**Background**

Makers of watches, phones and disk drives drive very small screws on automatic lines and must record the torque of every joint. They need a fixtured screw tightening spindle with built-in torque measurement and vacuum screw pickup. A feed slide carries it. A separate controller supplies 24 V three-phase power, stops the motor and reads torque and angle. We are a small precision machining shop and plan 300 spindles a year.

**Goals**

- Rated torque 50 mN m, peak 75 mN m, speed up to 1,000 rpm.
- Torque reading within 3 percent of rated torque after calibration.
- Thrust on the bit up to 10 N. The bit yields at least 3 mm, so that it can follow the screw.
- The bit reaches at least 25 mm beyond the nose at every point of that travel, with its point within 0.15 mm of the axis.
- Bits are changed on the slide, with the hose connected and the calibration undisturbed.
- The hose can leave towards any side.

**Constraints**

- Size with mount and bit, without hose and plug: at most 260 x 50 x 45 mm. Mass at most 500 g.
- Slide: two M4 screws, 19 mm apart.
- Bits: 4 mm shank, half-round drive end, retaining groove.
- Vacuum: 0.2 bar below atmosphere, through a hose of 4 mm outside diameter. The user's pickup tubes are 5 mm outside.
- Controller cable: one 12-contact push-pull plug.
- Clean indoor air, 10 to 40 °C, no washing.
- Manufacturing cost: at most 1,200 euros.
- There is no budget for moulds or dies. One instrument technician does assembly and calibration.

**Design reasoning**

**What the screw asks of the drive**

At 50 mN m and 1,000 rpm the bit delivers 0.05 x 105 = 5.2 W. Power is easy; torque in a slim body is not. A 16 mm brushless motor gives 4 mN m. One planetary stage of 4:1 would leave about 14 mN m at the bit, and three stages would need 64,000 rpm. Two stages give 16:1: 4 x 16 x 0.8 efficiency = 51 mN m, with the motor at 16,000 rpm. Peak torque needs 75 / 12.8 = 5.9 mN m from the motor for a moment. I buy motor, gearhead and Hall encoder as one catalogue unit, because cutting 0.25 module gears here would break the cost aim.

**In line, or side by side**

A motor above the spindle would shorten the tool. But the bracket's floor takes 5 mm of height and two 20 mm bodies take 40, which fills the 45 mm limit before any electronics are in. In line, everything fits a 20 mm square body with a 15 mm high cover for the board. The price is length: 229 mm, which the limit allows.

**Where to read the torque**

Motor current is the cheapest signal, but the gearhead loses about a fifth of the torque, and a small change in that loss exceeds 3 percent. A rotating sensor reads close to the bit, but needs a signal path off a turning shaft and costs more. I measure the reaction instead: the gearmotor hangs on a stationary cage whose twist is read by four foil gauges.

The cage is 7075 aluminium. Four webs, each 0.45 mm thick and 3.1 mm deep, join its two rings. At 50 mN m each web takes 50 / (4 x 5.55) = 2.25 N. Over its 7.8 mm straight length it bends about 0.05 mm, roughly 0.6 degrees of twist. Root stress at peak torque is about 126 MPa, a quarter of this alloy's yield of about 500 MPa. It pulses with every screw, but stays under the fatigue strength of about 160 MPa. At rated torque the gauges should see 560 to 780 microstrain, an estimate to be tested on the first cage. They lie back to back on two opposite webs, so that thrust and bending cancel in the bridge.

A pin in a 2.5 mm slot stops the twist. The gap is 0.25 mm a side, or 0.16 to 0.34 over the tolerances. Peak torque uses 0.11, so the stop stays out of the reading.

**Keeping other forces out of the webs**

The motor clears its bore by 0.5 mm, and a thin 10 x 15 x 4 bearing carries the gearhead's weight while letting it twist. The motor's flat cable rises through a window in a loose loop.

Bit thrust must not reach the gearhead. Two 6 x 12 x 4 bearings, 18 mm apart in a stainless housing, take it into the body. A wave spring preloads them with 8 N, or up to 10 N over the tolerances, so the front one sees at most 10 + 10 = 20 N. The coupling's blade enters the quill's fork by 4.2 mm of its 5 mm, leaving 0.8 mm free at its tip and 0.6 mm at its shoulder, so it passes no thrust.

Drag from the spindle bearings is read as screw torque. A lip seal would add more, so the vacuum is held by a gap of 0.025 mm, 4.7 mm long, round the turning quill. It leaks a little air all the time.

**Letting the bit follow the screw**

Floating the whole drive would drag the cable and transducer along. Only the bit, its holder and a 4 mm ground shaft slide, in a phosphor bronze quill. A 2 mm cross pin drives the shaft in slots that also stop the 4 mm travel. The spring has a rate of 1.17 N/mm and is compressed 4.5 to 8.5 mm, so it pushes with 5.3 to 10 N.

At rated torque the pin carries 50 / 4.3 = 11.6 N. Greased, at a friction of 0.1, it drags 1.2 N.

The guide is 33.8 mm long at both ends of travel, with 0.01 mm of play. The bit sits 21 mm deep, 17 of it fully round, in a hardened sleeve with the same play. Together they let the point move 0.06 mm off the axis, or about 0.11 mm with both fits at their loosest. A ball under a sprung ring holds the bit.

**A nose that turns and comes off**

Screwing the nose straight onto the spindle would leave the hose wherever the thread stops. Instead a collar works as a union nut: it pulls a ring on the vacuum housing against the bearing housing, at any hose angle. To change a bit, the user unscrews the collar and draws the nose off with its hose. The latch ring is then exposed, and nothing behind the bearings has moved. The end ring guides the user's pickup tube in a 5 mm bore.

The hose slips onto a short brass barb, which screws into the vacuum tube and ends 16.7 mm from the axis. A push-in fitting would end at 22.9 mm, and make the tool about 55 mm wide with the branch turned away from the slide, or 48 mm high with it straight down. The barb is cut for a bore of 2.5 mm, the usual one in 4 mm hose. Another bore needs only another barb on the same M3 thread.

**Making 300 a year without tools**

Apart from two wound springs, every metal piece made here is cut from bar, tube or plate. The body is 6061: turned and bored first, so that its bores share one axis, then milled square. The walls are 2.5 mm at the main bore and 0.9 mm at the rear thread. The cover, connector block and end cap are also 6061.

Nose and bearing housing are stainless 303, which resists handling without plating. Shaft, sleeve and latch are stainless 420, for hardness at sliding and ball contacts. The bracket is nickel-plated C45, so that its M4 threads survive remounting; it takes about 140 g of the mass. The bush for the bridge's cable and two screw plugs are turned acetal. Bearings, screws, seals and socket are bought.

**Wiring**

One 12-contact socket faces rearward. Under the cover a narrow board amplifies the bridge signal and stores the calibration. The motor's lines pass straight through it. The bridge has its own flat cable, which comes up 60 mm or more ahead of the motor's window.

**Assembly and service**

The technician gauges and wires the cage first, then joins it to the gearmotor. Bit holder, quill and bearings form a cartridge that screws into the neck. The drive is pushed in from the rear, turning the bit until blade and fork meet, and the cage runs onto a dowel. Then come overload pin, cage screws, end cap, board, socket and cables. After calibration the cover, nose and bracket go on. Reaching the drive again means removing bracket, cover, board and end cap, which I accept because a bit change on the line needs none of this.

**Check against the brief**

- Rated torque: not shown. The 51 mN m rest on an assumed efficiency, with a margin of only 2 percent before bearing drag; to be tested, and a stronger motor is needed if it falls short. Peak torque and 1,000 rpm: to be tested with the motor.
- Reading within 3 percent: to be tested, as cable, support bearing and spindle drag all enter it.
- Thrust of 10 N: met, through the bearings and past the cage. The front bearing's 20 N compare with about 70 N, a quarter of its static rating.
- Bit travel: met, 4 mm.
- Reach: met, 32.8 mm extended and 28.8 mm pushed back.
- Point within 0.15 mm: missed at worst. The fits of shaft and bit give 0.11 mm, and the quill's play in its bearings, up to 0.014 mm over 22 mm, adds 0.06. The bearings' play in the housing, up to 0.019 mm over the same length, adds 0.08. The quill's seats and the housing's bore must both be finished to match their bearings; runout is to be tested.
- Bit change and hose direction: met.
- Size: met, at 229 x 44.5 x 40.5 mm with the hose branch towards the slide or upward. Turned away from the slide, the branch makes the width 32.5 + 16.7 = 49.2 mm; straight down, it makes the height 25.5 + 16.7 = 42.2 mm.
- Mass: estimated at 385 g, and nearer 430 g when summed piece by piece; to be weighed, but both are under 500 g.
- Slide, bit, pickup tube and plug interfaces: met, with two M4 holes 19 mm apart, a 4 mm half-round seat, a 5 mm guide and 12 contacts. Hose: met for 4 mm hose with a 2.5 mm bore; the buyer has still to name the bore, and a different one needs its own barb.
- Vacuum: the leak is estimated at 0.5 l/min, or about 2 with the gap at its widest, 0.04 mm; to be tested.
- Environment: met for clean indoor air; the cover has no gasket. Zero drift from 10 to 40 °C is to be tested.
- Cost: not costed. The 1,200 euros stay open until quotes, machining times and the one technician's hours for 300 a year are added up. The catalogue gearmotor, the stationary gauges and the absence of moulds and dies serve it.

Three weak spots remain. Reversal has some 11 degrees of play, which tightening takes up in one direction. If only one end of the drive pin bears at peak torque, drag may take about 4 of the spring's 5.3 N, so the pin's hole needs a closer position than the 0.1 mm drawn. The bit's size 00 wings are only 0.28 mm thick at the point and need a test at peak torque.

design.py (build123d, millimetres) builds the pieces and their assembly, and ends with product, the parts list, where each made piece names the folder of its shop programs. Its other words: bodies: what moves as one, the first standing still; joins: how the copies of a body hold; joints: a tree, each at 0 in the pose drawn; stops: copies that meet at the end of a range; couples: gears, screws, belts and cables; springs: their two ends; cables: drawn only; order: each copy with the way it comes from, and how far; show: about six seconds of the product at work; stands: false if it is held, hung or bolted down; mounted: what a wall, door or bench holds; yearly: how many are made in a year; spec: the ratings, loads, sizes and flows of such a product; drives: what moves each axis; tools: tool points with their payload; unit: two parts of one bought reducer or screw; tolerances: datums, sizes and fits that matter, by piece. Part 1 of 3:

FILE: design.py
"""Fixtured micro screw tightening spindle with a reaction torque transducer: 50 mN m, 1000 rpm, vacuum nose.

The spindle's axis runs along +x to the bit; x = 0 is the seam between connector block and cover.
Round pieces are built along their own z, from their rear face, with their own +y up.
"""

import math

from build123d import *


# ---------------------------------------------------------------- screws and threads
M2, M2_PITCH, M2_CLEAR = 2, 0.4, 2.2
M2_FREE, HEAD_ROOM = 2.4, 4.4  # hole and counterbore of a screw that only clamps what a dowel or channel locates
CSK_HEAD, CSK_RIM, CSK_SEAT = 3.8, 0.3, 4  # ISO 7046 M2: head, its cylindrical rim, and the counterbore that takes it
CSK_HEIGHT = CSK_RIM + (CSK_HEAD - M2) / 2
SHORT_SCREW, LONG_SCREW, BLOCK_SCREW, BRACKET_SCREW, PAN_SCREW, SET_SCREW = 6, 8, 14, 6, 4, 2
SCREW_Y = 5  # every pair of screws in the top stands so far from the middle
FINE, NOSE_THREAD, NOSE_PITCH = 0.5, 16, 0.75  # M16 x 0.75 at neck and collar, pitch 0.5 elsewhere
RELIEF, SHOULDER_RELIEF, SHORT_RELIEF = 1.3, 2, 0.9  # width of a thread's run-out groove, of one before a high shoulder, and on a short spigot
SLIP = 0.03  # comes off a shaft that slides or is pushed in by hand
CLOSE_SLIP = 0.01  # comes off a bearing seat, a locating pin, and the two ground shanks that keep the point on the axis
PRESS = 0.01  # goes onto the shaft that is pressed into the bit sleeve
PIN_HOLE = 2  # reamed H7, for overload pin and cage dowel

# ---------------------------------------------------------------- body
SQUARE, ROUND_D, FOOT_CHAMFER = 20, 19.8, 1
AXIS_Z = 15
TOP_Z, BOTTOM_Z = AXIS_Z + SQUARE / 2, AXIS_Z - SQUARE / 2
BODY_REAR, SQUARE_REAR, SQUARE_FRONT, BODY_FRONT = -33, -6, 98, 107.3
BLANK_D = 28.8  # the turned middle, from which the square is milled
CONE = (SQUARE * math.sqrt(2) - ROUND_D) / 2  # 45 degree cones run from the corners down to barrel and neck
CAP_THREAD, CAP_THREAD_END = 18, -28
LEAD_BORE, LEAD_BORE_END = 17.5, 9  # 0.45 clear over the motor's taped flat cable
MOTOR_BORE, MOTOR_BORE_END, DRILL_CONE = 17, 45.5, 0.6  # 0.5 clear round the floating gearmotor
MAIN_BORE = 15  # H7: centres support bearing, torque cage and bearing housing
NECK_THREAD_END = 101.5
WINDOW_X, WINDOW_L, WINDOW_W, WINDOW_R = 4.5, 7, 10.5, 1.6  # passes the motor's flat cable with its 9 wide end
BUSH_HOLE, BUSH_BORE, BUSH_L, BUSH_SEAT_D, BUSH_SEAT = 7.2, 6, 2.3, 8.4, 0.6  # passes the bridge's flat cable, 5 x 0.3 at its end

# ---------------------------------------------------------------- cover, connector block, end cap
COVER_REAR_H, COVER_MID_H = 15, 11
COVER_CREASE, COVER_SCOOP_R, COVER_SLOPE_X, COVER_SLOPE = 16, 50, 75, 15
COVER_SCOOP_END = COVER_CREASE + math.sqrt(COVER_SCOOP_R**2 - (COVER_SCOOP_R - COVER_REAR_H + COVER_MID_H) ** 2)
COVER_FRONT, COVER_CHAMFER = SQUARE_FRONT + 4, 0.7
COVER_ROOM_W, COVER_ROOM_R = 17, 2.2
COVER_ROOMS = [(87, 6), (74, 9.5), (15.5, 11.8), (7, 13.5)]  # each step of the hollow: reaches to x, depth; 0.3 over the standoffs, so that the screws close the seam
REAR_SCREW_X, FRONT_SCREW_X = 12, 98
REAR_HEAD_H, FRONT_HEAD_H = 14.6, 4.8  # tops of the screw heads over the seam
BLOCK_L, BLOCK_CBORE, BLOCK_SEAT_H = 6, 4.2, 11.5
PLUG_D, PLUG_H = 5.3, 0.5
PLUG_SHANK, PLUG_CORE, PLUG_BARB = 1.3, 4.1, 4.4
CAP_H, CAP_R = 1.5, 1.3
CAP_SPIGOT, CAP_HOLLOW, CAP_FLOOR, CAP_RELIEF_D = 4.5, 15, 2.5, 17.3
CAP_PIN_D, CAP_PIN_DEPTH, CAP_PIN_SPAN = 2, 1.2, 11  # for a pin spanner
LABEL_X, LABEL_L, LABEL_W, FILM = 53.5, 35, 15, 0.1
SEAL_X, SEAL_D = 1, 9

# ---------------------------------------------------------------- 12-way push-pull socket
SOCKET_Z = TOP_Z + COVER_REAR_H / 2
SOCKET_D, SOCKET_L, SOCKET_FLANGE_D, SOCKET_FLANGE = 11.4, 6.2, 13.4, 1
SOCKET_MOUTH, SOCKET_LATCH = 9.8, (3.4, 2.4, 0.4)  # latch window: distance from the block, size, slit
SOCKET_NOTCH, SOCKET_NOTCH_ANGLE = 0.8, 45  # two notches in the rim key the plug
SOCKET_THREAD, SOCKET_FLATS, SOCKET_SHANK, SOCKET_NUT_AF, SOCKET_NUT_H = 8, 7, 9, 10, 2  # M8 x 0.5 with two flats against turning
SOCKET_HOLE, SOCKET_HOLE_W, SOCKET_HOLE_R = SOCKET_THREAD + 0.1, SOCKET_FLATS + 0.1, 1.1  # the socket's double-D cut-out
INSERT_D, INSERT_NOSE_D, CONTACT_D, CONTACT_CUP = 5.4, 7.6, 0.6, 2
CONTACTS = sorted([(r * math.cos(math.radians(a)), r * math.sin(math.radians(a))) for r, first, n in ((1.9, 10, 9), (0.7, 30, 3)) for a in range(first, 360, 360 // n)], reverse=True)

# ---------------------------------------------------------------- bracket
BRACKET_T, RAIL_REAR, RAIL_W = 7.7, -7, 24
CHANNEL_W = SQUARE + 0.2
FOOT_REAR, FOOT_FRONT, FOOT_Y, FOOT_R = 54.7, 90, -32.5, 4
NOTCH_X, NOTCH_W, NOTCH_DEPTH, NOTCH_R = 69.8, 13.4, 2.5, 1.6
MOUNT_THREAD, MOUNT_CORE, MOUNT_SPAN, MOUNT_DEPTH, MOUNT_DRILL = 4, 3.3, 19, 8, 10.5  # two M4 holes for the feed slide
BRACKET_SCREWS = [(x, y) for x in (18, 50, 84) for y in (-7.6, 7.6)]  # from below
BRACKET_SEAT, BRACKET_TAP, BRACKET_DRILL = 2.1, 3.75, 4.4
EDGE_BREAK = 0.3

# ---------------------------------------------------------------- gearmotor, 16 mm
MOTOR_X, MOTOR_D, MOTOR_L, MOTOR_WALL, MOTOR_SHIELD = -24.5, 16, 45, 0.6, 3.5
MOTOR_SHAFT, MAGNET_D, MAGNET_L, STATOR_BORE, STATOR_L = 2, 6.4, 28, 7, 32
MOTOR_BEARING = (MOTOR_SHAFT, 6, 3)
HALL_T, ENCODER_MAGNET_D, ENCODER_MAGNET_L = 0.8, 6, 2
FLEX_T, FLEX_W, FLEX_PITCH = 0.2, 5, 0.6  # the flat cable that the motor comes with
TAPE_X, TAPE_L, TAPE_T, TAPE_SPAN = -23, 19, 0.06, 13
GEAR_X, GEAR_L = MOTOR_X + MOTOR_L, 21
GEAR_FACE = GEAR_X + GEAR_L
MODULE, SUN_TEETH, PLANET_TEETH, PLANETS, BACKLASH = 0.25, 18, 18, 3, 0.03
RING_TEETH = SUN_TEETH + 2 * PLANET_TEETH
STAGE_RATIO = 1 + RING_TEETH // SUN_TEETH  # 4 to 1, twice
ORBIT = MODULE * (SUN_TEETH + PLANET_TEETH) / 2
PLANET_W, PLANET_PIN, CARRIER_D, CARRIER_T, STAGE_GAP = 3.5, 1.5, 12, 1.6, 0.2
STAGE_1 = 1
STAGE_2 = STAGE_1 + PLANET_W + CARRIER_T + 2 * STAGE_GAP
GEAR_ROOM = STAGE_2 + PLANET_W + CARRIER_T + 3 * STAGE_GAP
OUTPUT_D, OUTPUT_L, OUTPUT_FLAT, OUTPUT_FLAT_L = 3, 10, 1.1, 7
OUTPUT_BEARING = (OUTPUT_D, 7, 3)
BOSS_D, BOSS_H = 7, 1
FACE_THREAD, FACE_PITCH, FACE_CLEAR, FACE_CIRCLE, FACE_SCREWS, FACE_SCREW, FACE_DEPTH = 1.6, 0.35, 1.7, 13.2, 3, 5, 4

# ---------------------------------------------------------------- torque transducer
SUPPORT_BEARING = (10, MAIN_BORE, 4)  # 6700 ZZ
HUB_D, HUB_FLANGE, HUB_SHOULDER_D, HUB_SHOULDER, HUB_L = 16.2, 2, 11.4, 5, 15
HUB_SCALLOP, HUB_FLAT, HUB_FLAT_L = 3.1, 4.7, 4.5
CAGE_X = GEAR_FACE + HUB_SHOULDER + SUPPORT_BEARING[2]
CAGE_D, CAGE_BORE, CAGE_L, CAGE_NOSE, CAGE_SOCKET = 14.2, 8, 31, 0.5, 6.4
WEB_T, WEB_FROM, WEB_TO, WEB_R, WEBS = 0.45, 8, 19, 1.6, 4  # 50 mN m twists the cage 0.6 degrees, and moves the overload slot 0.07
WEB_FLOOR, WEB_CUT_W = 2.5, 7.5  # each window is milled from two sides, this far from the axis and this wide
CAGE_FIXED = WEB_TO + 2  # up to here the gauge wires are cemented round the fixed ring
CAGE_SCREWS, CAGE_SEAT = (23.5, 28.5), 1.7  # from below
CAGE_DOWEL_Z, CAGE_SLOT_FLOOR, CAGE_SLOT_LEAD = 29, 5.2, 0.6  # the open slot that runs onto the dowel: it clocks the drive, and its end stops it
CAGE_SET_Z = 3.8  # set screws and overload slot
STOP_SLOT_W, STOP_SLOT_L = 2.5, 3.2  # 0.25 a side, 0.09 either way by tolerance: peak torque takes 0.11, and the webs yield at 0.5
STOP_SHANK, STOP_HEAD_D, STOP_HEAD, STOP_SEAT_D, STOP_SEAT = 3.4, 3.4, 0.8, 4, 0.9
TERMINAL_Z, TERMINAL_R, TERMINAL_FLAT, TERMINAL_L, TERMINAL_W = 22, 6.2, 4, 2.4, 5  # four solder pads on a flat of the fixed ring
BUSH_X = CAGE_X + TERMINAL_Z
GAUGE_L, GAUGE_W, GAUGE_T = 2.6, 2.4, 0.08
GAUGE_Z = WEB_TO - WEB_R - GAUGE_L / 2  # at the webs' fixed roots: 560 microstrain at 50 mN m
GAUGE_R = (CAGE_D + CAGE_BORE) / 4

# ---------------------------------------------------------------- spindle
SPINDLE_BEARING, BEARING_SPAN = (6, 12, 4), 18  # MR126 ZZ
HOUSING_X, HOUSING_LIP, HOUSING_LIP_D, HOUSING_FRONT = 84, 1.2, 10.6, 120
REAR_BEARING_X = HOUSING_X + HOUSING_LIP
FRONT_BEARING_X = REAR_BEARING_X + BEARING_SPAN
RETAINER_X = FRONT_BEARING_X + SPINDLE_BEARING[2]
RETAINER_THREAD, RETAINER_L, RETAINER_NOSE, RETAINER_PILOT, RETAINER_NOTCH_R = 13, 5.2, 2.3, 1.2, 5  # its nose centres in the bearing bore
SEAL_GAP = 0.025  # retaining ring to quill, 4.7 long: 0.5 l/min at 0.2 bar, of the hose barb's 15; a lip seal's drag would falsify the torque
HOUSING_MOUTH_D, HOUSING_MOUTH_X, HOUSING_RELIEF_D = 13.2, 113.5, 14.9
KEY_SLOT_W, KEY_SLOT_DEPTH = 2, 1.2  # for castle keys
SPACER_BORE = 10.4
QUILL_X, QUILL_FRONT, QUILL_COLLAR_D, QUILL_TAIL, QUILL_TAIL_BORE = 71, 122.5, 8, 9, 4.2
CUP_X, CUP_D, CUP_BORE, CUP_FLOOR_X = 112.7, 10, 7.4, 113.8  # the quill's head drives the pin at radius 4.3: 11.6 N at 50 mN m, 1.2 N of drag when greased
WAVE_H, WAVE_FREE, WAVE_T, WAVE_BORE, WAVE_TURNS, WAVES = 1.7, 3.1, 0.15, 6.2, 4, 2.5  # 8 N, and 6 to 10 N over the stack's tolerances
WASHER_T, WASHER_D = 0.5, 8
CLIP_T, CLIP_GROOVE, CLIP_SLOT, CLIP_B, CLIP_LUG, CLIP_WIDE, CLIP_GAP, CLIP_HOLE = 0.7, 5.7, 0.8, 1.3, 2.7, 2.4, 1.5, 1.2  # DIN 471, 6 x 0.7
WASHER_X = REAR_BEARING_X - WAVE_H - WASHER_T
CLIP_X = WASHER_X - CLIP_T  # the groove's rear wall, on which the clip bears
FLOAT, DRIVE_PIN_D, DRIVE_PIN_L, DRIVE_PIN_X, DRIVE_SLOT_W = 4, 2, 10, 120, 2.15  # the slot runs free on a pin that stands a little off the axis
DRIVE_PIN_HOLE = DRIVE_PIN_D + 0.02  # the dowel slips in by hand, and is bonded
BLADE_T, BLADE_L, BLADE_LEAD, BLADE_IN = 2, 4.8, 0.7, 4.2
FORK_W, FORK_L, FORK_LEAD = 2.1, 5, 1.2  # flared fork and pointed blade find each other from 45 degrees off
COUPLING_X = GEAR_FACE + BOSS_H + 1
COUPLING_D, COUPLING_HUB, COUPLING_SOCKET, COUPLING_DRILL, COUPLING_WAIST, COUPLING_SET_Z = 6.4, 12, 9, 9.6, 5.5, 4.5
COUPLING_L = QUILL_X + BLADE_IN - COUPLING_X
SHANK_D, HALF_ROUND = 4, 4  # 4 mm bit shank with a half-round drive end
HALF_ROUND_GAP, HALF_ROUND_BAND = 0.1, 0.04  # comes off the shaft's flat, so that every bit goes in; each flat's band about its place
SHAFT_X, SHAFT_BOSS_D, SHAFT_BOSS_L = 80, 6, 4  # the boss takes the drive pin, and is the shoulder for the sleeve
SLEEVE_X = DRIVE_PIN_X + SHAFT_BOSS_L / 2
SLEEVE_D, SLEEVE_SHOULDER_D, SLEEVE_SHOULDER, SLEEVE_L = 6.2, 7, 16, 29.5
SPRING_SEAT_X, SPRING_SEAT_D, SPRING_SEAT_L = 133, 8.8, 1
SNAP_SHAFT, SNAP_WIRE, SNAP_GAP, SNAP_GROOVE, SNAP_GROOVE_R = 6, 0.8, 1.5, 5.2, 0.5  # DIN 7993 A6
BALL_D, BALL_HOLE, BALL_X, BALL_SEAT = 1.5, 1.55, 139.5, 1.96  # the drill's point leaves two lips that keep the ball
LATCH_D, LATCH_SKIRT, LATCH_RIB, LATCH_L, LATCH_TRAVEL = 8.8, 3.5, 3, 10.5, 3
LATCH_X = SLEEVE_X + SLEEVE_SHOULDER - LATCH_SKIRT
LOCK_RING_X, LOCK_RING_L, LOCK_RING_BORE, LOCK_RING_CONE = LATCH_X + LATCH_L + LATCH_TRAVEL, 2, SNAP_SHAFT + 0.1, 0.4  # its cone hoops the snap ring
SNAP_X = LOCK_RING_X + LOCK_RING_L - LOCK_RING_CONE - (LOCK_RING_BORE - SNAP_SHAFT) / 2 + SNAP_WIRE / math.sqrt(2)
FLOAT_SPRING = {"wire": 0.7, "outer": 8.7, "active_coils": 4, "free_length": 15, "fitted_length": SPRING_SEAT_X - QUILL_FRONT}  # 5 to 10 N on the screw
LATCH_SPRING = {"wire": 0.5, "outer": 7.4, "active_coils": 3, "free_length": 12, "fitted_length": LOCK_RING_X - LATCH_X - LATCH_SKIRT - LATCH_RIB}  # 3 to 5 N

# ---------------------------------------------------------------- bit
BIT_TIP_X, BIT_L = 194.5, 64
BIT_X = BIT_TIP_X - BIT_L
BIT_STEM_X, BIT_STEM_D, BIT_BLADE_X, BIT_BLADE_D = 166.6, 3, 180.3, 1.7
BIT_POINT_D, BIT_POINT_L = 0.8, 1.6
FLUTE_ROOT, FLUTE_ANGLE, FLUTE_L = 0.2, 7, 6  # four vee flutes leave the wings of a size 00 cross, 0.28 thick at the point
BIT_GROOVE_D, BIT_GROOVE_W = 3.1, 1.1  # at its floor; 45 degree flanks lift the ball when the latch is open

# ---------------------------------------------------------------- vacuum nose
FLANGE_D, FLANGE_FRONT = 19.4, 109
ORING_BORE, ORING_CORD, ORING_GAP = 16, 1.5, 1.2
PILOT_D, PILOT_FRONT = 16.2, 113
COLLAR_X = FLANGE_FRONT + ORING_GAP  # the collar is a union nut: it pulls the clamp ring onto the bearing housing's end, with the O-ring squeezed by a fifth
COLLAR_LIP_D, COLLAR_LIP, COLLAR_NICK = 19.2, 1.2, (18.8, 0.7, 0.5)
COLLAR_D, COLLAR_STEP_X, NOSE_D, NOSE_X = 19.6, 122.3, 17.8, 132
COLLAR_FRONT = NOSE_X - 0.1  # the seam stays open, so that the collar turns while the hose branch is held where it is aimed
NOSE_FLANGE, BARREL_D, BARREL_BLEND, NOSE_FRONT = 2.2, 12.8, 1, 159.6
CLAMP_D, CLAMP_L, CLAMP_THREAD = 15.1, 4.5, 13
CLAMP_FRONT = HOUSING_FRONT + CLAMP_L
SPIGOT_D, SPIGOT_L, SPIGOT_MOUTH_D, SPIGOT_MOUTH_L, NOSE_BORE = 14, 11.5, 10.8, 2.5, 9.5
NOSE_SEAL_BORE, NOSE_SEAL_CORD, NOSE_SEAL_Z, NOSE_SEAL_FLOOR, NOSE_SEAL_W = 12, 1, -3.7, 12.4, 1.3  # O-ring 12 x 1 on the spigot
PARTITION_X, PARTITION_T, PARTITION_BORE = 152, 1, 4.6  # keeps dust from the latch, and seats a pickup tube's spring
RIB_W, RIB_FILLET, RIB_END = 6, 3.2, 158.8
BRANCH_LEAN, BRANCH_ROLL, BRANCH_APEX = 27, 15, 165.5  # leans back from where it meets the axis, and hangs a little below level
TUBE_D, TUBE_FOOT, TUBE_L = 5, 15, 12.1  # the foot is measured along the branch, from its apex
PASSAGE_D, PASSAGE_L, TUBE_BORE, TUBE_THREAD, TUBE_THREAD_L = 3, 4.5, 2.5, 3, 4.5
RING_D, RING_AF, RING_HEAD, RING_NECK_D, RING_NECK = 11.7, 11, 1.5, 10.9, 0.6
RING_THREAD, RING_SPIGOT = 10, 2.8
RING_BORE, RING_ROOM_D, RING_ROOM_L = 5, 7.5, 2.4  # H7 guide for the sprung pickup tube that suits a screw, and the stop for its flange; the tube is the user's tooling
BARB_L, BARB_STUD, BARB_FLANGE_D, BARB_FLANGE, BARB_AF, GASKET_T = 7.5, 3, 5.6, 1.9, 5, 0.4  # ends 16.7 from the spindle's axis: 49.2 wide with the branch turned away from the slide
HOSE_BORE, BARB_D, BARB_RIDGES, ORIFICE = 2.5, 3.1, (4.1, 5.7), 1.5  # 4 mm hose with its usual bore

# ---------------------------------------------------------------- board and harness
BOARD_REAR, BOARD_FRONT, BOARD_W, BOARD_T, BOARD_R, INSULATOR_T = 8.5, 85.5, 16, 1, 2, 0.5
INSULATOR_REAR, INSULATOR_LIP = 0.3, 0.5  # the film overhangs the edge of the motor leads' window
BOARD_Z = TOP_Z + INSULATOR_T
BOARD_TOP = BOARD_Z + BOARD_T
BOARD_SCREW_X = 82
BOARD_HOLES = [(x, y) for x in (REAR_SCREW_X, BOARD_SCREW_X) for y in (-SCREW_Y, SCREW_Y)]
LEAD_SLOT_X, LEAD_SLOT_L, LEAD_SLOT_W = BUSH_X, 3, 6
POST_AF, POST_L, POST_STUD, POST_DEPTH = 4, 10, 4, 4
HEADER_L, HEADER_H, HEADER_PITCH, WIRE_PLUG_IN, WIRE_PLUG_OUT, PLUG_GRIP = 4.25, 2.9, 1, 3, 2, 0.02  # JST SH, side entry
FLAT_HEADER_L, FLAT_HEADER_H, FLAT_HEADER_SIDE, TONGUE_T, TONGUE_Z, TONGUE_OUT = 5.25, 1.9, 2.6, 0.3, 0.7, 1  # Molex 200528, for flat cable
HEADERS = {"Motor": (8, 21, -1), "Socket": (12, 35, -1), "Gauge": (4, 69.5, 1)}  # ways, the x of the mouth, and the way that it faces
WIRE_Z, FLAT_Z = BOARD_TOP + HEADER_H / 2, BOARD_TOP + TONGUE_Z + TONGUE_T / 2


# ================================================================ turned outlines: (diameter, to z) for each step
def stepped(steps, edge, inside=False, start=0):
    """The (diameter, z) corners of a stepped shaft or bore, with its outer edges chamfered."""
    way, points = (1 if inside else -1), []
    for k, (d, end) in enumerate(steps):
        rises = [way * (steps[n][0] - d) / 2 if 0 <= n < len(steps) else math.inf for n in (k - 1, k + 1)]
        rear, front = (min(edge, rise / 2) if rise > 0.15 else 0 for rise in rises)
        points += [(d + 2 * way * rear, start), (d, start + rear)] if rear else [(d, start)]
        points += [(d, end - front), (d + 2 * way * front, end)] if front else [(d, end)]
        start = end
    return points


def half_section(outside, inside=None):
    """The sketch that is revolved about z; without a bore it is solid."""
    inside = inside or [(0, outside[0][1]), (0, outside[-1][1])]
    with BuildSketch(Plane.XZ) as sketch:
        Polygon(*[(d / 2, z) for d, z in outside + inside[::-1]], align=None)
    return sketch.sketch


def ring_section(bore, outside, start, end):
    """A plain ring's section, also for grooves."""
    return half_section([(outside, start), (outside, end)], [(bore, start), (bore, end)])


def countersink_section(depth):
    """The seat of an M2 countersunk screw whose head's top lies at z = 0, from above and through to depth."""
    rim = CSK_RIM - (CSK_SEAT - CSK_HEAD) / 2
    return half_section([(M2_CLEAR, -depth), (M2_CLEAR, -rim - (CSK_SEAT - M2_CLEAR) / 2), (CSK_SEAT, -rim), (CSK_SEAT, 2)])


BLANK_RISE = (BLANK_D - ROUND_D) / 2
BODY_OUTSIDE = [(ROUND_D - 0.4, BODY_REAR), (ROUND_D, BODY_REAR + 0.2), (ROUND_D, SQUARE_REAR - CONE), (BLANK_D, SQUARE_REAR - CONE + BLANK_RISE),
                (BLANK_D, SQUARE_FRONT + CONE - BLANK_RISE), (ROUND_D, SQUARE_FRONT + CONE), (ROUND_D, BODY_FRONT - 0.2), (ROUND_D - 0.4, BODY_FRONT)]
BODY_INSIDE = [(CAP_THREAD + 0.2, BODY_REAR), (CAP_THREAD, BODY_REAR + 0.1), (CAP_THREAD, CAP_THREAD_END), (LEAD_BORE, CAP_THREAD_END), (LEAD_BORE, LEAD_BORE_END),
               (MOTOR_BORE, LEAD_BORE_END + 0.25), (MOTOR_BORE, MOTOR_BORE_END), (MAIN_BORE, MOTOR_BORE_END + DRILL_CONE), (MAIN_BORE, NECK_THREAD_END - RELIEF - 0.4),
               (MAIN_BORE + 0.8, NECK_THREAD_END - RELIEF), (NOSE_THREAD + 0.2, NECK_THREAD_END - RELIEF), (NOSE_THREAD + 0.2, NECK_THREAD_END), (NOSE_THREAD, NECK_THREAD_END),
               (NOSE_THREAD, BODY_FRONT - 0.2), (NOSE_THREAD + 0.4, BODY_FRONT)]

CAP_OUTSIDE = [(ROUND_D, CAP_H), (CAP_THREAD, CAP_H + CAP_SPIGOT)]
PLUG_OUTSIDE = [(PLUG_CORE, 0), (PLUG_BARB, 0.4), (PLUG_BARB, 0.6), (PLUG_CORE, 1), (PLUG_CORE, PLUG_SHANK), (PLUG_D, PLUG_SHANK), (PLUG_D, PLUG_SHANK + PLUG_H - 0.2), (PLUG_D - 0.4, PLUG_SHANK + PLUG_H)]
BUSH_OUTSIDE, BUSH_INSIDE = [(BUSH_HOLE - SLIP, BUSH_L - BUSH_SEAT), (BUSH_SEAT_D - 0.2, BUSH_L - 0.1)], [(BUSH_BORE, BUSH_L - 0.1)]
HUB_OUTSIDE = [(HUB_D, HUB_FLANGE), (HUB_SHOULDER_D, HUB_SHOULDER), (SUPPORT_BEARING[0] - CLOSE_SLIP, HUB_L)]
HUB_INSIDE = [(BOSS_D, HUB_L)]
STOP_OUTSIDE = [(PIN_HOLE - CLOSE_SLIP, STOP_SHANK), (STOP_HEAD_D, STOP_SHANK + STOP_HEAD)]
CAGE_OUTSIDE = [(HUB_SHOULDER_D + 0.4, CAGE_NOSE), (CAGE_D, CAGE_FIXED), (MAIN_BORE - SLIP, CAGE_L)]
CAGE_INSIDE = [(SUPPORT_BEARING[0], CAGE_SOCKET), (CAGE_BORE, CAGE_L)]
COUPLING_OUTSIDE = [(COUPLING_D, COUPLING_HUB), (COUPLING_WAIST, COUPLING_L)]
HOUSING_OUTSIDE = [(d, x - HOUSING_X) for d, x in [(MAIN_BORE - SLIP, NECK_THREAD_END), (NOSE_THREAD, BODY_FRONT), (FLANGE_D, FLANGE_FRONT), (PILOT_D - SLIP, PILOT_FRONT), (NOSE_THREAD, HOUSING_FRONT)]]
HOUSING_INSIDE = [(d, x - HOUSING_X) for d, x in [(HOUSING_LIP_D, REAR_BEARING_X), (SPINDLE_BEARING[1], RETAINER_X + RETAINER_PILOT), (RETAINER_THREAD, HOUSING_MOUTH_X), (HOUSING_MOUTH_D, HOUSING_FRONT)]]
HOUSING_GROOVES = [(HOUSING_RELIEF_D, BODY_FRONT - SHOULDER_RELIEF - HOUSING_X, SHOULDER_RELIEF), (HOUSING_RELIEF_D, PILOT_FRONT - HOUSING_X, RELIEF)]  # diameter, from, width
SPACER_OUTSIDE = [(SPINDLE_BEARING[1] - 0.1, BEARING_SPAN - SPINDLE_BEARING[2])]
SPACER_INSIDE = [(SPACER_BORE, BEARING_SPAN - SPINDLE_BEARING[2])]
RETAINER_OUTSIDE = [(SPINDLE_BEARING[1] - CLOSE_SLIP, RETAINER_NOSE), (RETAINER_THREAD, RETAINER_L)]
RETAINER_INSIDE = [(SPACER_BORE, 0.5), (QUILL_COLLAR_D + 2 * SEAL_GAP, RETAINER_L)]
QUILL_OUTSIDE = [(d, x - QUILL_X) for d, x in [(SPINDLE_BEARING[0] - CLOSE_SLIP, RETAINER_X), (QUILL_COLLAR_D, CUP_X), (CUP_D, QUILL_FRONT)]]
QUILL_INSIDE = [(QUILL_TAIL_BORE, QUILL_TAIL), (SHANK_D, CUP_FLOOR_X - QUILL_X), (CUP_BORE, QUILL_FRONT - QUILL_X)]
QUILL_GROOVE = (CLIP_GROOVE, CLIP_X - QUILL_X, CLIP_SLOT)
SHAFT_L = BIT_X + HALF_ROUND - 0.2 - SHAFT_X
SHAFT_OUTSIDE = [(SHANK_D - CLOSE_SLIP, SLEEVE_X - SHAFT_BOSS_L - SHAFT_X), (SHAFT_BOSS_D, SLEEVE_X - SHAFT_X), (SHANK_D + PRESS, SHAFT_L)]
SLEEVE_OUTSIDE = [(SLEEVE_SHOULDER_D, SPRING_SEAT_X - SLEEVE_X), (SPRING_SEAT_D, SPRING_SEAT_X + SPRING_SEAT_L - SLEEVE_X), (SLEEVE_SHOULDER_D, SLEEVE_SHOULDER),
                  (SLEEVE_D, LOCK_RING_X - 1 - SLEEVE_X), (SNAP_SHAFT, SLEEVE_L)]
SLEEVE_INSIDE = [(SHANK_D, SLEEVE_L)]
LATCH_OUTSIDE = [(LATCH_D, LATCH_L)]
LATCH_INSIDE = [(SLEEVE_SHOULDER_D + 0.15, LATCH_SKIRT), (SLEEVE_D + 0.12, LATCH_SKIRT + LATCH_RIB), (LATCH_SPRING["outer"] + 0.2, LATCH_L)]
LOCK_RING_OUTSIDE = [(LATCH_D, LOCK_RING_L)]
LOCK_RING_INSIDE = [(LOCK_RING_BORE + 0.2, 0), (LOCK_RING_BORE, 0.1), (LOCK_RING_BORE, LOCK_RING_L - LOCK_RING_CONE), (LOCK_RING_BORE + 2 * LOCK_RING_CONE, LOCK_RING_L)]
BIT_OUTSIDE = stepped([(SHANK_D - CLOSE_SLIP, BIT_STEM_X - BIT_X), (BIT_STEM_D, BIT_BLADE_X - BIT_X), (BIT_BLADE_D, BIT_L - BIT_POINT_L)], 0.2)[:-2] + [(BIT_BLADE_D, BIT_L - BIT_POINT_L), (BIT_POINT_D, BIT_L)]
BIT_GROOVE = (BIT_GROOVE_D, BALL_X - BIT_X - BIT_GROOVE_W / 2, BIT_GROOVE_W)
COLLAR_OUTSIDE = [(COLLAR_LIP_D, COLLAR_LIP), (COLLAR_D, COLLAR_STEP_X - COLLAR_X), (NOSE_D, COLLAR_FRONT - COLLAR_X)]
COLLAR_INSIDE = [(d, x - COLLAR_X) for d, x in [(PILOT_D, PILOT_FRONT + 0.5), (NOSE_THREAD, HOUSING_FRONT + 0.8), (NOSE_THREAD - NOSE_PITCH, CLAMP_FRONT), (SPIGOT_D, COLLAR_FRONT)]]
COLLAR_GROOVE = (NOSE_THREAD + 0.2, COLLAR_INSIDE[1][1] - RELIEF, RELIEF)
CLAMP_OUTSIDE, CLAMP_INSIDE = [(CLAMP_D, CLAMP_L)], [(CLAMP_THREAD, CLAMP_L)]
NOSE_L = NOSE_FRONT - NOSE_X  # the vacuum housing's z = 0 is its seam with the collar
NOSE_OUTSIDE = [(CLAMP_THREAD, CLAMP_FRONT - NOSE_X), (SPIGOT_D - SLIP, 0), (NOSE_D, NOSE_L)]
NOSE_INSIDE = [(SPIGOT_MOUTH_D, SPIGOT_MOUTH_L - SPIGOT_L), (NOSE_BORE, PARTITION_X - NOSE_X), (PARTITION_BORE, PARTITION_X + PARTITION_T - NOSE_X), (NOSE_BORE, NOSE_L - RING_SPIGOT - 0.4), (RING_THREAD, NOSE_L)]
NOSE_GROOVES = [(CLAMP_THREAD - 0.7, CLAMP_FRONT - NOSE_X - SHORT_RELIEF, SHORT_RELIEF), (NOSE_SEAL_FLOOR, NOSE_SEAL_Z - NOSE_SEAL_W / 2, NOSE_SEAL_W)]
RING_OUTSIDE = [(RING_THREAD, RING_SPIGOT), (RING_NECK_D, RING_SPIGOT + RING_NECK), (RING_D, RING_SPIGOT + RING_NECK + RING_HEAD)]
RING_INSIDE = [(RING_ROOM_D, RING_ROOM_L), (RING_BORE, RING_SPIGOT + RING_NECK + RING_HEAD)]
RING_GROOVE = (RING_THREAD - 0.7, RING_SPIGOT - SHORT_RELIEF, SHORT_RELIEF)
TUBE_OUTSIDE = [(TUBE_D - 0.1, TUBE_L)]
TUBE_INSIDE = [(TUBE_BORE, TUBE_L - TUBE_THREAD_L), (TUBE_THREAD, TUBE_L)]
SMALL_EDGE, FINE_EDGE = 0.2, 0.1
COLLAR_BORE = stepped(COLLAR_INSIDE, EDGE_BREAK, inside=True)[:2] + stepped(COLLAR_INSIDE, FINE_EDGE, inside=True)[2:-2] + stepped(COLLAR_INSIDE, EDGE_BREAK, inside=True)[-2:]  # lead-ins at its mouths, and a broad clamping shoulder


def groove_section(groove, reach):
    """The section of a groove (diameter, from, width), out or in to the diameter reach."""
    d, start, width = groove
    return ring_section(min(d, reach), max(d, reach), start, start + width)


def radial(angle, distance, z=0):
    """A plane that looks outward from a round piece's axis; angle 0 is up, and the plane's y runs along the axis."""
    out = Vector(0, 1, 0).rotate(Axis.Z, angle)
    return Plane(out * distance + Vector(0, 0, z), x_dir=Vector(0, 0, 1).cross(out), z_dir=out)


def branch(distance):
    """A plane across the vacuum branch, in the vacuum housing's coordinates."""
    out = Vector(0, math.sin(math.radians(BRANCH_LEAN)), -math.cos(math.radians(BRANCH_LEAN)))
    return Plane(Vector(0, 0, BRANCH_APEX - NOSE_X) + out * distance, x_dir=(1, 0, 0), z_dir=out)


UP = (Align.CENTER, Align.CENTER, Align.MIN)
DOWN = (Align.CENTER, Align.CENTER, Align.MAX)


# ================================================================ housing
BODY_TAPPED = [(x, y) for x in (-BLOCK_L / 2, REAR_SCREW_X, BOARD_SCREW_X, FRONT_SCREW_X) for y in (-SCREW_Y, SCREW_Y)]


def make_body():
    top, bottom = radial(0, SQUARE / 2), radial(180, SQUARE / 2)
    with BuildPart() as body:
        revolve(half_section(BODY_OUTSIDE, BODY_INSIDE), Axis.Z)
        with BuildSketch(Plane.XY.offset(BODY_REAR)) as square:
            Rectangle(SQUARE, SQUARE)
            chamfer(square.vertices().group_by(Axis.Y)[0], FOOT_CHAMFER)
        extrude(amount=BODY_FRONT - BODY_REAR, mode=Mode.INTERSECT)
        with BuildSketch(top):
            with Locations((0, WINDOW_X)):
                RectangleRounded(WINDOW_W, WINDOW_L, WINDOW_R)
            with Locations(*[(y, x) for x, y in BODY_TAPPED]):
                Circle(M2 / 2)
        extrude(amount=-SQUARE / 3, mode=Mode.SUBTRACT)
        with Locations(radial(0, SQUARE / 2, BUSH_X)):
            CounterBoreHole(BUSH_HOLE / 2, BUSH_SEAT_D / 2, BUSH_SEAT, SQUARE / 3)
        with Locations(*[radial(0, SQUARE / 2, CAGE_X + z) for z in (CAGE_SET_Z, CAGE_DOWEL_Z)]):
            CounterBoreHole(PIN_HOLE / 2, STOP_SEAT_D / 2, STOP_SEAT, SQUARE / 3)
        with Locations(*[radial(180, SQUARE / 2, CAGE_X + z) for z in CAGE_SCREWS]):
            CounterBoreHole(M2_FREE / 2, HEAD_ROOM / 2, CAGE_SEAT, SQUARE / 3)
        with Locations(bottom), Locations(*[(y, x) for x, y in BRACKET_SCREWS]):
            Cylinder(M2 / 2, BRACKET_TAP, align=DOWN, mode=Mode.SUBTRACT)
            Cylinder((M2 - M2_PITCH) / 2, BRACKET_DRILL, align=DOWN, mode=Mode.SUBTRACT)
    return body.part


def cover_height(x):
    """On the front slope."""
    return COVER_MID_H - (x - COVER_SLOPE_X) * math.tan(math.radians(COVER_SLOPE))


COVER_SCREWS = [(x, y, head) for x, head in ((REAR_SCREW_X, REAR_HEAD_H), (FRONT_SCREW_X, FRONT_HEAD_H)) for y in (-SCREW_Y, SCREW_Y)]


def make_cover():
    half = SQUARE / 2
    with BuildPart() as cover:
        with BuildSketch(Plane.XZ):
            with BuildLine():
                Polyline((COVER_SCOOP_END, COVER_MID_H), (COVER_SLOPE_X, COVER_MID_H), (COVER_FRONT + 1, cover_height(COVER_FRONT + 1)), (COVER_FRONT + 1, 0), (0, 0), (0, COVER_REAR_H), (COVER_CREASE, COVER_REAR_H))
                RadiusArc((COVER_CREASE, COVER_REAR_H), (COVER_SCOOP_END, COVER_MID_H), -COVER_SCOOP_R)
            make_face()
        extrude(amount=half, both=True)
        chamfer([e for e in cover.edges() if abs(e.center().Y) > half - 0.1 and e.bounding_box().min.Z > 0.1], COVER_CHAMFER)
        with BuildSketch():
            with BuildLine():
                Polyline((SQUARE_FRONT, half), (SQUARE_FRONT, half + 1), (-1, half + 1), (-1, -half - 1), (SQUARE_FRONT, -half - 1), (SQUARE_FRONT, -half))
                ThreePointArc((SQUARE_FRONT, -half), (COVER_FRONT, 0), (SQUARE_FRONT, half))
            make_face()
        extrude(amount=COVER_REAR_H + 1, mode=Mode.INTERSECT)
        for end, depth in COVER_ROOMS:
            with BuildSketch():
                RectangleRounded(2 * end, COVER_ROOM_W, COVER_ROOM_R)  # open to the rear
            extrude(amount=depth, mode=Mode.SUBTRACT)
        for x, y, head in COVER_SCREWS:
            revolve(Pos(x, y, head) * countersink_section(head), Axis((x, y, 0), (0, 0, 1)), mode=Mode.SUBTRACT)
    return cover.part


def make_connector_block():
    with BuildPart() as block:
        Box(BLOCK_L, SQUARE, COVER_REAR_H, align=UP)
        chamfer(block.edges().filter_by(Axis.X).group_by(Axis.Z)[-1], COVER_CHAMFER)
        with BuildSketch(Plane.YZ) as cutout:
            with Locations((0, SOCKET_Z - TOP_Z)):
                Circle(SOCKET_HOLE / 2)
                Rectangle(SOCKET_HOLE_W, 2 * SOCKET_HOLE, mode=Mode.INTERSECT)
            fillet(cutout.vertices(), SOCKET_HOLE_R)
        extrude(amount=BLOCK_L, both=True, mode=Mode.SUBTRACT)
        with Locations((0, -SCREW_Y, COVER_REAR_H), (0, SCREW_Y, COVER_REAR_H)):
            CounterBoreHole(M2_CLEAR / 2, BLOCK_CBORE / 2, COVER_REAR_H - BLOCK_SEAT_H)
    return block.part


def make_screw_plug():
    with BuildPart() as plug:
        revolve(half_section(PLUG_OUTSIDE), Axis.Z)
    return plug.part


def make_lead_bush():
    with BuildPart() as bush:
        revolve(half_section(stepped(BUSH_OUTSIDE, FINE_EDGE), stepped(BUSH_INSIDE, SMALL_EDGE, inside=True)), Axis.Z)
    return bush.part


def make_end_cap():
    with BuildPart() as cap:
        Cylinder(ROUND_D / 2, CAP_H, align=UP)
        fillet(cap.edges().sort_by(Axis.Z)[0], CAP_R)
        revolve(half_section(stepped(CAP_OUTSIDE[1:], EDGE_BREAK, start=CAP_H)), Axis.Z)
        revolve(groove_section((CAP_RELIEF_D, CAP_H, RELIEF), ROUND_D), Axis.Z, mode=Mode.SUBTRACT)
        with Locations((0, 0, CAP_FLOOR)):
            Cylinder(CAP_HOLLOW / 2, CAP_SPIGOT, align=UP, mode=Mode.SUBTRACT)
        with PolarLocations(CAP_PIN_SPAN / 2, 2):
            Cylinder(CAP_PIN_D / 2, CAP_PIN_DEPTH, align=UP, mode=Mode.SUBTRACT)
    return cap.part


MOUNT_XS = (NOTCH_X - MOUNT_SPAN / 2, NOTCH_X + MOUNT_SPAN / 2)
BRACKET_OUTLINE = [(RAIL_REAR, RAIL_W / 2, 0), (FOOT_FRONT, RAIL_W / 2, 0), (FOOT_FRONT, FOOT_Y, 0), (NOTCH_X + NOTCH_W / 2, FOOT_Y, 0), (NOTCH_X + NOTCH_W / 2, FOOT_Y + NOTCH_DEPTH, NOTCH_R),
                   (NOTCH_X - NOTCH_W / 2, FOOT_Y + NOTCH_DEPTH, NOTCH_R), (NOTCH_X - NOTCH_W / 2, FOOT_Y, 0), (FOOT_REAR, FOOT_Y, 0), (FOOT_REAR, -RAIL_W / 2, FOOT_R), (RAIL_REAR, -RAIL_W / 2, 0)]  # x, y, radius


def make_bracket():
    lip = [(CHANNEL_W / 2, BOTTOM_Z), (CHANNEL_W / 2, BRACKET_T - EDGE_BREAK), (CHANNEL_W / 2 + 2 * EDGE_BREAK, BRACKET_T + EDGE_BREAK)]
    with BuildPart() as bracket:
        with BuildSketch() as plan:
            Polygon(*[(x, y) for x, y, _ in BRACKET_OUTLINE[::-1]], align=None)
            for x, y, radius in BRACKET_OUTLINE:
                if radius:
                    fillet(plan.vertices().sort_by_distance((x, y, 0))[0], radius)
        extrude(amount=BRACKET_T)
        chamfer(bracket.edges().filter_by(Plane.XY), EDGE_BREAK)
        with BuildSketch(Plane.YZ):
            Polygon(*[(side * y, z) for side in (1, -1) for y, z in lip[::side]], align=None)
        extrude(amount=2 * FOOT_FRONT, both=True, mode=Mode.SUBTRACT)
        with Locations(*[Pos(x, y) * Rot(180, 0, 0) for x, y in BRACKET_SCREWS]):
            CounterBoreHole(M2_FREE / 2, HEAD_ROOM / 2, BRACKET_SEAT, BRACKET_T)
        with Locations(Plane.XZ.offset(-FOOT_Y)), Locations(*[(x, BRACKET_T / 2) for x in MOUNT_XS]):
            Cylinder(MOUNT_THREAD / 2, MOUNT_DEPTH, align=DOWN, mode=Mode.SUBTRACT)
            Cylinder(MOUNT_CORE / 2, MOUNT_DRILL, align=DOWN, mode=Mode.SUBTRACT)
    return bracket.part


def make_label():
    with BuildPart() as label:
        with BuildSketch():
            RectangleRounded(LABEL_L, LABEL_W, 1)
        extrude(amount=FILM)
    return label.part


def make_calibration_seal():
    with BuildPart() as seal:
        Cylinder(SEAL_D / 2, FILM, align=UP)
    return seal.part


# ================================================================ torque transducer
def flared_slot(width, length, lead):
    """An open slot from y = 0 to its round end at y = length, with a 45 degree lead-in at the mouth."""
    with BuildSketch() as slot:
        SlotOverall(2 * length, width, rotation=90)
        Polygon((width / 2, lead), (-width / 2, lead), (-width / 2 - lead - 1, -1), (width / 2 + lead + 1, -1), align=None)
    return slot.sketch


def make_reaction_hub():
    with BuildPart() as hub:
        revolve(half_section(stepped(HUB_OUTSIDE, EDGE_BREAK), stepped(HUB_INSIDE, EDGE_BREAK, inside=True)), Axis.Z)
        with PolarLocations(FACE_CIRCLE / 2, FACE_SCREWS, 90):
            Hole(FACE_CLEAR / 2)
            with Locations((0, 0, HUB_FLANGE)):
                Cylinder(HUB_SCALLOP / 2, HUB_SHOULDER, align=UP, mode=Mode.SUBTRACT)  # room for the screw heads
        with Locations(radial(90, HUB_FLAT, HUB_L), radial(-90, HUB_FLAT, HUB_L)):
            Box(HUB_D, 2 * HUB_FLAT_L, 1, align=UP, mode=Mode.SUBTRACT)  # flats for the cage's set screws
    return hub.part


def make_torque_cage():
    """The gearmotor hangs on the rear ring, the front ring is dowelled and screwed to the body, and four webs join them; the two at the sides are gauged."""
    with BuildPart() as cage:
        revolve(half_section(stepped(CAGE_OUTSIDE, EDGE_BREAK), stepped(CAGE_INSIDE, EDGE_BREAK, inside=True)), Axis.Z)
        for k in range(WEBS):
            with BuildSketch(radial(k * 360 / WEBS, WEB_FLOOR, (WEB_FROM + WEB_TO) / 2)):
                with GridLocations(WEB_T + WEB_CUT_W, 0, 2, 1):
                    RectangleRounded(WEB_CUT_W, WEB_TO - WEB_FROM, WEB_R)
            extrude(amount=CAGE_D / 2, mode=Mode.SUBTRACT)
        with BuildSketch(radial(0, 0, CAGE_SET_Z)):
            SlotOverall(STOP_SLOT_L, STOP_SLOT_W, rotation=90)
        extrude(amount=CAGE_D, mode=Mode.SUBTRACT)
        extrude(radial(0, CAGE_SLOT_FLOOR, CAGE_L) * Rot(0, 0, 180) * flared_slot(PIN_HOLE, CAGE_L - CAGE_DOWEL_Z + PIN_HOLE / 2, CAGE_SLOT_LEAD), CAGE_D, mode=Mode.SUBTRACT)
        with Locations(radial(0, TERMINAL_R, TERMINAL_Z)):
            Box(MAIN_BORE, TERMINAL_FLAT, CAGE_D, align=UP, mode=Mode.SUBTRACT)
        with Locations(radial(90, 0, CAGE_SET_Z), radial(-90, 0, CAGE_SET_Z), *[radial(180, 0, z) for z in CAGE_SCREWS]):
            Cylinder(M2 / 2, CAGE_D, align=UP, mode=Mode.SUBTRACT)
    return cage.part


def make_overload_pin():
    """Also the cage's dowel. The board keeps it down; a magnet lifts it out to free the drive."""
    with BuildPart() as pin:
        revolve(half_section(stepped(STOP_OUTSIDE, SMALL_EDGE)), Axis.Z)
    return pin.part


def make_strain_gauge():
    with BuildPart() as gauge:
        Box(GAUGE_W, GAUGE_L, GAUGE_T, align=UP)
    return gauge.part


def make_bridge_terminal():
    with BuildPart() as terminal:
        Box(TERMINAL_W, TERMINAL_L, FILM, align=UP)
    return terminal.part

def make_lead_tape():
    """Holds the motor's flat cable down on the can, clear of the bore."""
    can, over = MOTOR_D / 2, MOTOR_D / 2 + FLEX_T
    with BuildPart() as tape:
        for grow, mode in ((TAPE_T, Mode.ADD), (0, Mode.SUBTRACT)):
            with BuildSketch():
                Circle(over + grow)
                Rectangle(FLEX_W + 2 * grow, MOTOR_D, align=(Align.CENTER, Align.MIN), mode=Mode.INTERSECT)
                Circle(can + grow)
                Rectangle(TAPE_SPAN, MOTOR_D, align=(Align.CENTER, Align.MIN), mode=Mode.INTERSECT)
            extrude(amount=TAPE_L, mode=mode)
    return tape.part


# ================================================================ spindle
def make_coupling():
    with BuildPart() as coupling:
        revolve(half_section(stepped(COUPLING_OUTSIDE, EDGE_BREAK), [(OUTPUT_D + 2 * EDGE_BREAK, 0), (OUTPUT_D, EDGE_BREAK), (OUTPUT_D, COUPLING_DRILL), (0, COUPLING_DRILL + 0.3 * OUTPUT_D), (0, COUPLING_L)]), Axis.Z)
        with Locations(radial(0, 0, COUPLING_SET_Z)):
            Cylinder(M2 / 2, COUPLING_D, align=UP, mode=Mode.SUBTRACT)
        with BuildSketch(radial(0, 0, COUPLING_L)):
            Polygon((BLADE_T / 2, -BLADE_L), (COUPLING_D, -BLADE_L), (COUPLING_D, 0), (BLADE_T / 2 - BLADE_LEAD, 0), (BLADE_T / 2, -BLADE_LEAD), align=None)
            mirror(about=Plane.YZ)
        extrude(amount=COUPLING_D, both=True, mode=Mode.SUBTRACT)  # the blade floats in the quill's fork, and passes no thrust
    return coupling.part


def make_bearing_housing():
    with BuildPart() as housing:
        revolve(half_section(stepped(HOUSING_OUTSIDE, EDGE_BREAK), stepped(HOUSING_INSIDE, EDGE_BREAK, inside=True)), Axis.Z)
        for groove in HOUSING_GROOVES:
            revolve(groove_section(groove, FLANGE_D), Axis.Z, mode=Mode.SUBTRACT)
        with Locations((0, 0, HOUSING_FRONT - HOUSING_X)):
            Box(FLANGE_D, KEY_SLOT_W, KEY_SLOT_DEPTH, align=DOWN, mode=Mode.SUBTRACT)
    return housing.part


def make_bearing_spacer():
    with BuildPart() as spacer:
        revolve(half_section(stepped(SPACER_OUTSIDE, FINE_EDGE), stepped(SPACER_INSIDE, FINE_EDGE, inside=True)), Axis.Z)
    return spacer.part


def make_retaining_ring():
    with BuildPart() as ring:
        revolve(half_section(stepped(RETAINER_OUTSIDE, SMALL_EDGE), stepped(RETAINER_INSIDE, FINE_EDGE, inside=True)), Axis.Z)
        with BuildSketch(Plane.XY.offset(RETAINER_L)), PolarLocations(RETAINER_NOTCH_R + KEY_SLOT_W, 2):
            SlotOverall(2 * KEY_SLOT_W, KEY_SLOT_W)  # the key's notches stop short of the sealing bore
        extrude(amount=-KEY_SLOT_DEPTH, mode=Mode.SUBTRACT)
    return ring.part


def make_quill():
    """Guide bore, drive slot and fork are greased."""
    with BuildPart() as quill:
        revolve(half_section(stepped(QUILL_OUTSIDE, EDGE_BREAK), stepped(QUILL_INSIDE, SMALL_EDGE, inside=True)), Axis.Z)
        revolve(groove_section(QUILL_GROOVE, QUILL_COLLAR_D), Axis.Z, mode=Mode.SUBTRACT)
        with BuildSketch(radial(0, 0)):
            with Locations((0, DRIVE_PIN_X - FLOAT / 2 - QUILL_X)):
                SlotOverall(FLOAT + DRIVE_PIN_D, DRIVE_SLOT_W, rotation=90)  # drives the pin, and stops the float both ways
            add(flared_slot(FORK_W, FORK_L, FORK_LEAD))  # fork for the coupling
        extrude(amount=CUP_D, both=True, mode=Mode.SUBTRACT)
    return quill.part


def make_spindle_shaft():
    with BuildPart() as shaft:
        revolve(half_section(stepped(SHAFT_OUTSIDE, EDGE_BREAK)), Axis.Z)
        with Locations(radial(0, 0, DRIVE_PIN_X - SHAFT_X)):
            Hole(DRIVE_PIN_HOLE / 2)
        with Locations(radial(0, -HALF_ROUND_GAP, BIT_X - SHAFT_X + HALF_ROUND)):
            Box(2 * SHANK_D, 2 * HALF_ROUND, SHANK_D, align=UP, mode=Mode.SUBTRACT)  # mates with the bit's half-round end
    return shaft.part


def make_bit_sleeve():
    point = BALL_HOLE / 2 / math.tan(math.radians(59))
    with BuildPart() as sleeve:
        revolve(half_section(stepped(SLEEVE_OUTSIDE, SMALL_EDGE), stepped(SLEEVE_INSIDE, EDGE_BREAK, inside=True)), Axis.Z)
        with Locations(radial(0, BALL_SEAT, BALL_X - SLEEVE_X)):
            Cylinder(BALL_HOLE / 2, SLEEVE_D, align=UP, mode=Mode.SUBTRACT)
            Cone(0, BALL_HOLE / 2, point, align=DOWN, mode=Mode.SUBTRACT)
        with Locations((0, 0, SNAP_X - SLEEVE_X)):
            Torus(SNAP_GROOVE / 2 + SNAP_GROOVE_R, SNAP_GROOVE_R, mode=Mode.SUBTRACT)
    return sleeve.part


def make_latch_ring():
    """Its rib holds the ball in the bit's groove; pulled forward, its rear skirt lets the ball rise."""
    with BuildPart() as ring:
        revolve(half_section(stepped(LATCH_OUTSIDE, SMALL_EDGE), stepped(LATCH_INSIDE, SMALL_EDGE, inside=True)), Axis.Z)
    return ring.part


def make_lock_ring():
    with BuildPart() as ring:
        revolve(half_section(stepped(LOCK_RING_OUTSIDE, SMALL_EDGE), LOCK_RING_INSIDE), Axis.Z)
    return ring.part


def coil(sizes):
    return ring_section(sizes["outer"] - 2 * sizes["wire"], sizes["outer"], 0, sizes["fitted_length"])


def make_float_spring():
    with BuildPart() as spring:
        revolve(coil(FLOAT_SPRING), Axis.Z)
    return spring.part


def make_latch_spring():
    with BuildPart() as spring:
        revolve(coil(LATCH_SPRING), Axis.Z)
    return spring.part


def make_bit():
    d, start, width = BIT_GROOVE
    with BuildPart() as bit:
        revolve(half_section(BIT_OUTSIDE), Axis.Z)
        revolve(half_section([(d + 2, start - 1), (d + 2, start + width + 1)], [(d, start), (d, start + width)]), Axis.Z, mode=Mode.SUBTRACT)
        with Locations(radial(180, 0)):
            Box(2 * SHANK_D, 2 * HALF_ROUND, SHANK_D, align=UP, mode=Mode.SUBTRACT)
        for k in range(4):
            with Locations(radial(90 * k, FLUTE_ROOT, BIT_L)), Locations(Rot(-FLUTE_ANGLE, 0, 0) * Rot(0, -45, 0)):
                Box(BIT_BLADE_D, 2 * FLUTE_L, BIT_BLADE_D, align=(Align.MIN, Align.CENTER, Align.MIN), mode=Mode.SUBTRACT)
    return bit.part


# ================================================================ vacuum nose
def make_nose_collar():
    with BuildPart() as collar:
        revolve(half_section(stepped(COLLAR_OUTSIDE, SMALL_EDGE), COLLAR_BORE), Axis.Z)
        revolve(groove_section(COLLAR_GROOVE, SPIGOT_D), Axis.Z, mode=Mode.SUBTRACT)
        revolve(groove_section(COLLAR_NICK, COLLAR_D), Axis.Z, mode=Mode.SUBTRACT)
    return collar.part


def make_clamp_ring():
    """Locked onto the vacuum housing's spigot inside the collar, it is the flange that the collar clamps at any angle."""
    with BuildPart() as ring:
        revolve(half_section(stepped(CLAMP_OUTSIDE, FINE_EDGE), stepped(CLAMP_INSIDE, FINE_EDGE, inside=True)), Axis.Z)
        Box(KEY_SLOT_W, FLANGE_D, KEY_SLOT_DEPTH, align=UP, mode=Mode.SUBTRACT)
    return ring.part


def make_vacuum_housing():
    rib_end = Plane((0, BARREL_D / 2, RIB_END - NOSE_X), x_dir=(1, 0, 0), z_dir=(0, math.cos(math.radians(BRANCH_LEAN)), math.sin(math.radians(BRANCH_LEAN))))
    with BuildPart() as waste:
        with BuildSketch(Plane.XY.offset(NOSE_FLANGE)) as section:
            Circle(BARREL_D / 2)
            Rectangle(RIB_W, NOSE_D, align=(Align.CENTER, Align.MIN))
            fillet(section.vertices().filter_by_position(Axis.Y, 1, BARREL_D / 2), RIB_FILLET)
            kept = section.face()
            Rectangle(2 * NOSE_D, 2 * NOSE_D)
            add(kept, mode=Mode.SUBTRACT)
        extrude(amount=NOSE_L)
        fillet([e for e in waste.edges().group_by(Axis.Z)[0] if math.hypot(e.center().X, e.center().Y) < NOSE_D - 1], BARREL_BLEND)
    with BuildPart() as housing:
        revolve(half_section(stepped(NOSE_OUTSIDE, SMALL_EDGE, start=-SPIGOT_L), stepped(NOSE_INSIDE, SMALL_EDGE, inside=True, start=-SPIGOT_L)), Axis.Z)
        for groove in NOSE_GROOVES:
            revolve(groove_section(groove, NOSE_D), Axis.Z, mode=Mode.SUBTRACT)
        add(waste.part, mode=Mode.SUBTRACT)  # barrel and rib are left standing
        with Locations(rib_end):
            Box(NOSE_D, NOSE_D, RIB_W, align=UP, mode=Mode.SUBTRACT)
        with Locations(branch(TUBE_FOOT)):
            Cylinder(TUBE_D / 2, TUBE_L, align=UP, mode=Mode.SUBTRACT)
            Cylinder(PASSAGE_D / 2, PASSAGE_L, align=DOWN, mode=Mode.SUBTRACT)
    return housing.part


def make_end_ring():
    with BuildPart() as ring:
        revolve(half_section(stepped(RING_OUTSIDE, SMALL_EDGE), stepped(RING_INSIDE, EDGE_BREAK, inside=True)), Axis.Z)
        revolve(groove_section(RING_GROOVE, RING_D), Axis.Z, mode=Mode.SUBTRACT)
        with Locations(radial(0, RING_AF / 2), radial(180, RING_AF / 2)):
            Box(RING_D, RING_D, 1, align=UP, mode=Mode.SUBTRACT)  # spanner flats
    return ring.part


def make_vacuum_tube():
    with BuildPart() as tube:
        revolve(half_section(stepped(TUBE_OUTSIDE, SMALL_EDGE), stepped(TUBE_INSIDE, FINE_EDGE, inside=True)), Axis.Z)
    return tube.part


def make_hose_barb():
    """Screws into the vacuum tube, so that a hose of another bore needs only another barb."""
    first, second = BARB_RIDGES
    outside = stepped([(TUBE_THREAD, GASKET_T), (BARB_FLANGE_D, BARB_FLANGE)], SMALL_EDGE, start=-BARB_STUD)
    outside += [(HOSE_BORE, BARB_FLANGE), (HOSE_BORE, first), (BARB_D, first), (HOSE_BORE, second), (BARB_D, second), (HOSE_BORE - 0.2, BARB_L)]
    with BuildPart() as barb:
        revolve(half_section(outside, [(ORIFICE, -BARB_STUD), (ORIFICE, BARB_L)]), Axis.Z)
        with Locations(radial(0, BARB_AF / 2), radial(180, BARB_AF / 2)):
            Box(BARB_FLANGE_D, 2 * BARB_FLANGE, 1, align=UP, mode=Mode.SUBTRACT)  # spanner flats
    return barb.part


def make_fitting_gasket():
    with BuildPart() as gasket:
        revolve(ring_section(TUBE_THREAD, TUBE_D + 0.6, 0, GASKET_T), Axis.Z)
    return gasket.part


def make_o_ring(bore, cord):
    # drawn round, though its seat flattens it
    with BuildPart() as ring:
        Torus((bore + cord) / 2, cord / 2)
    return ring.part
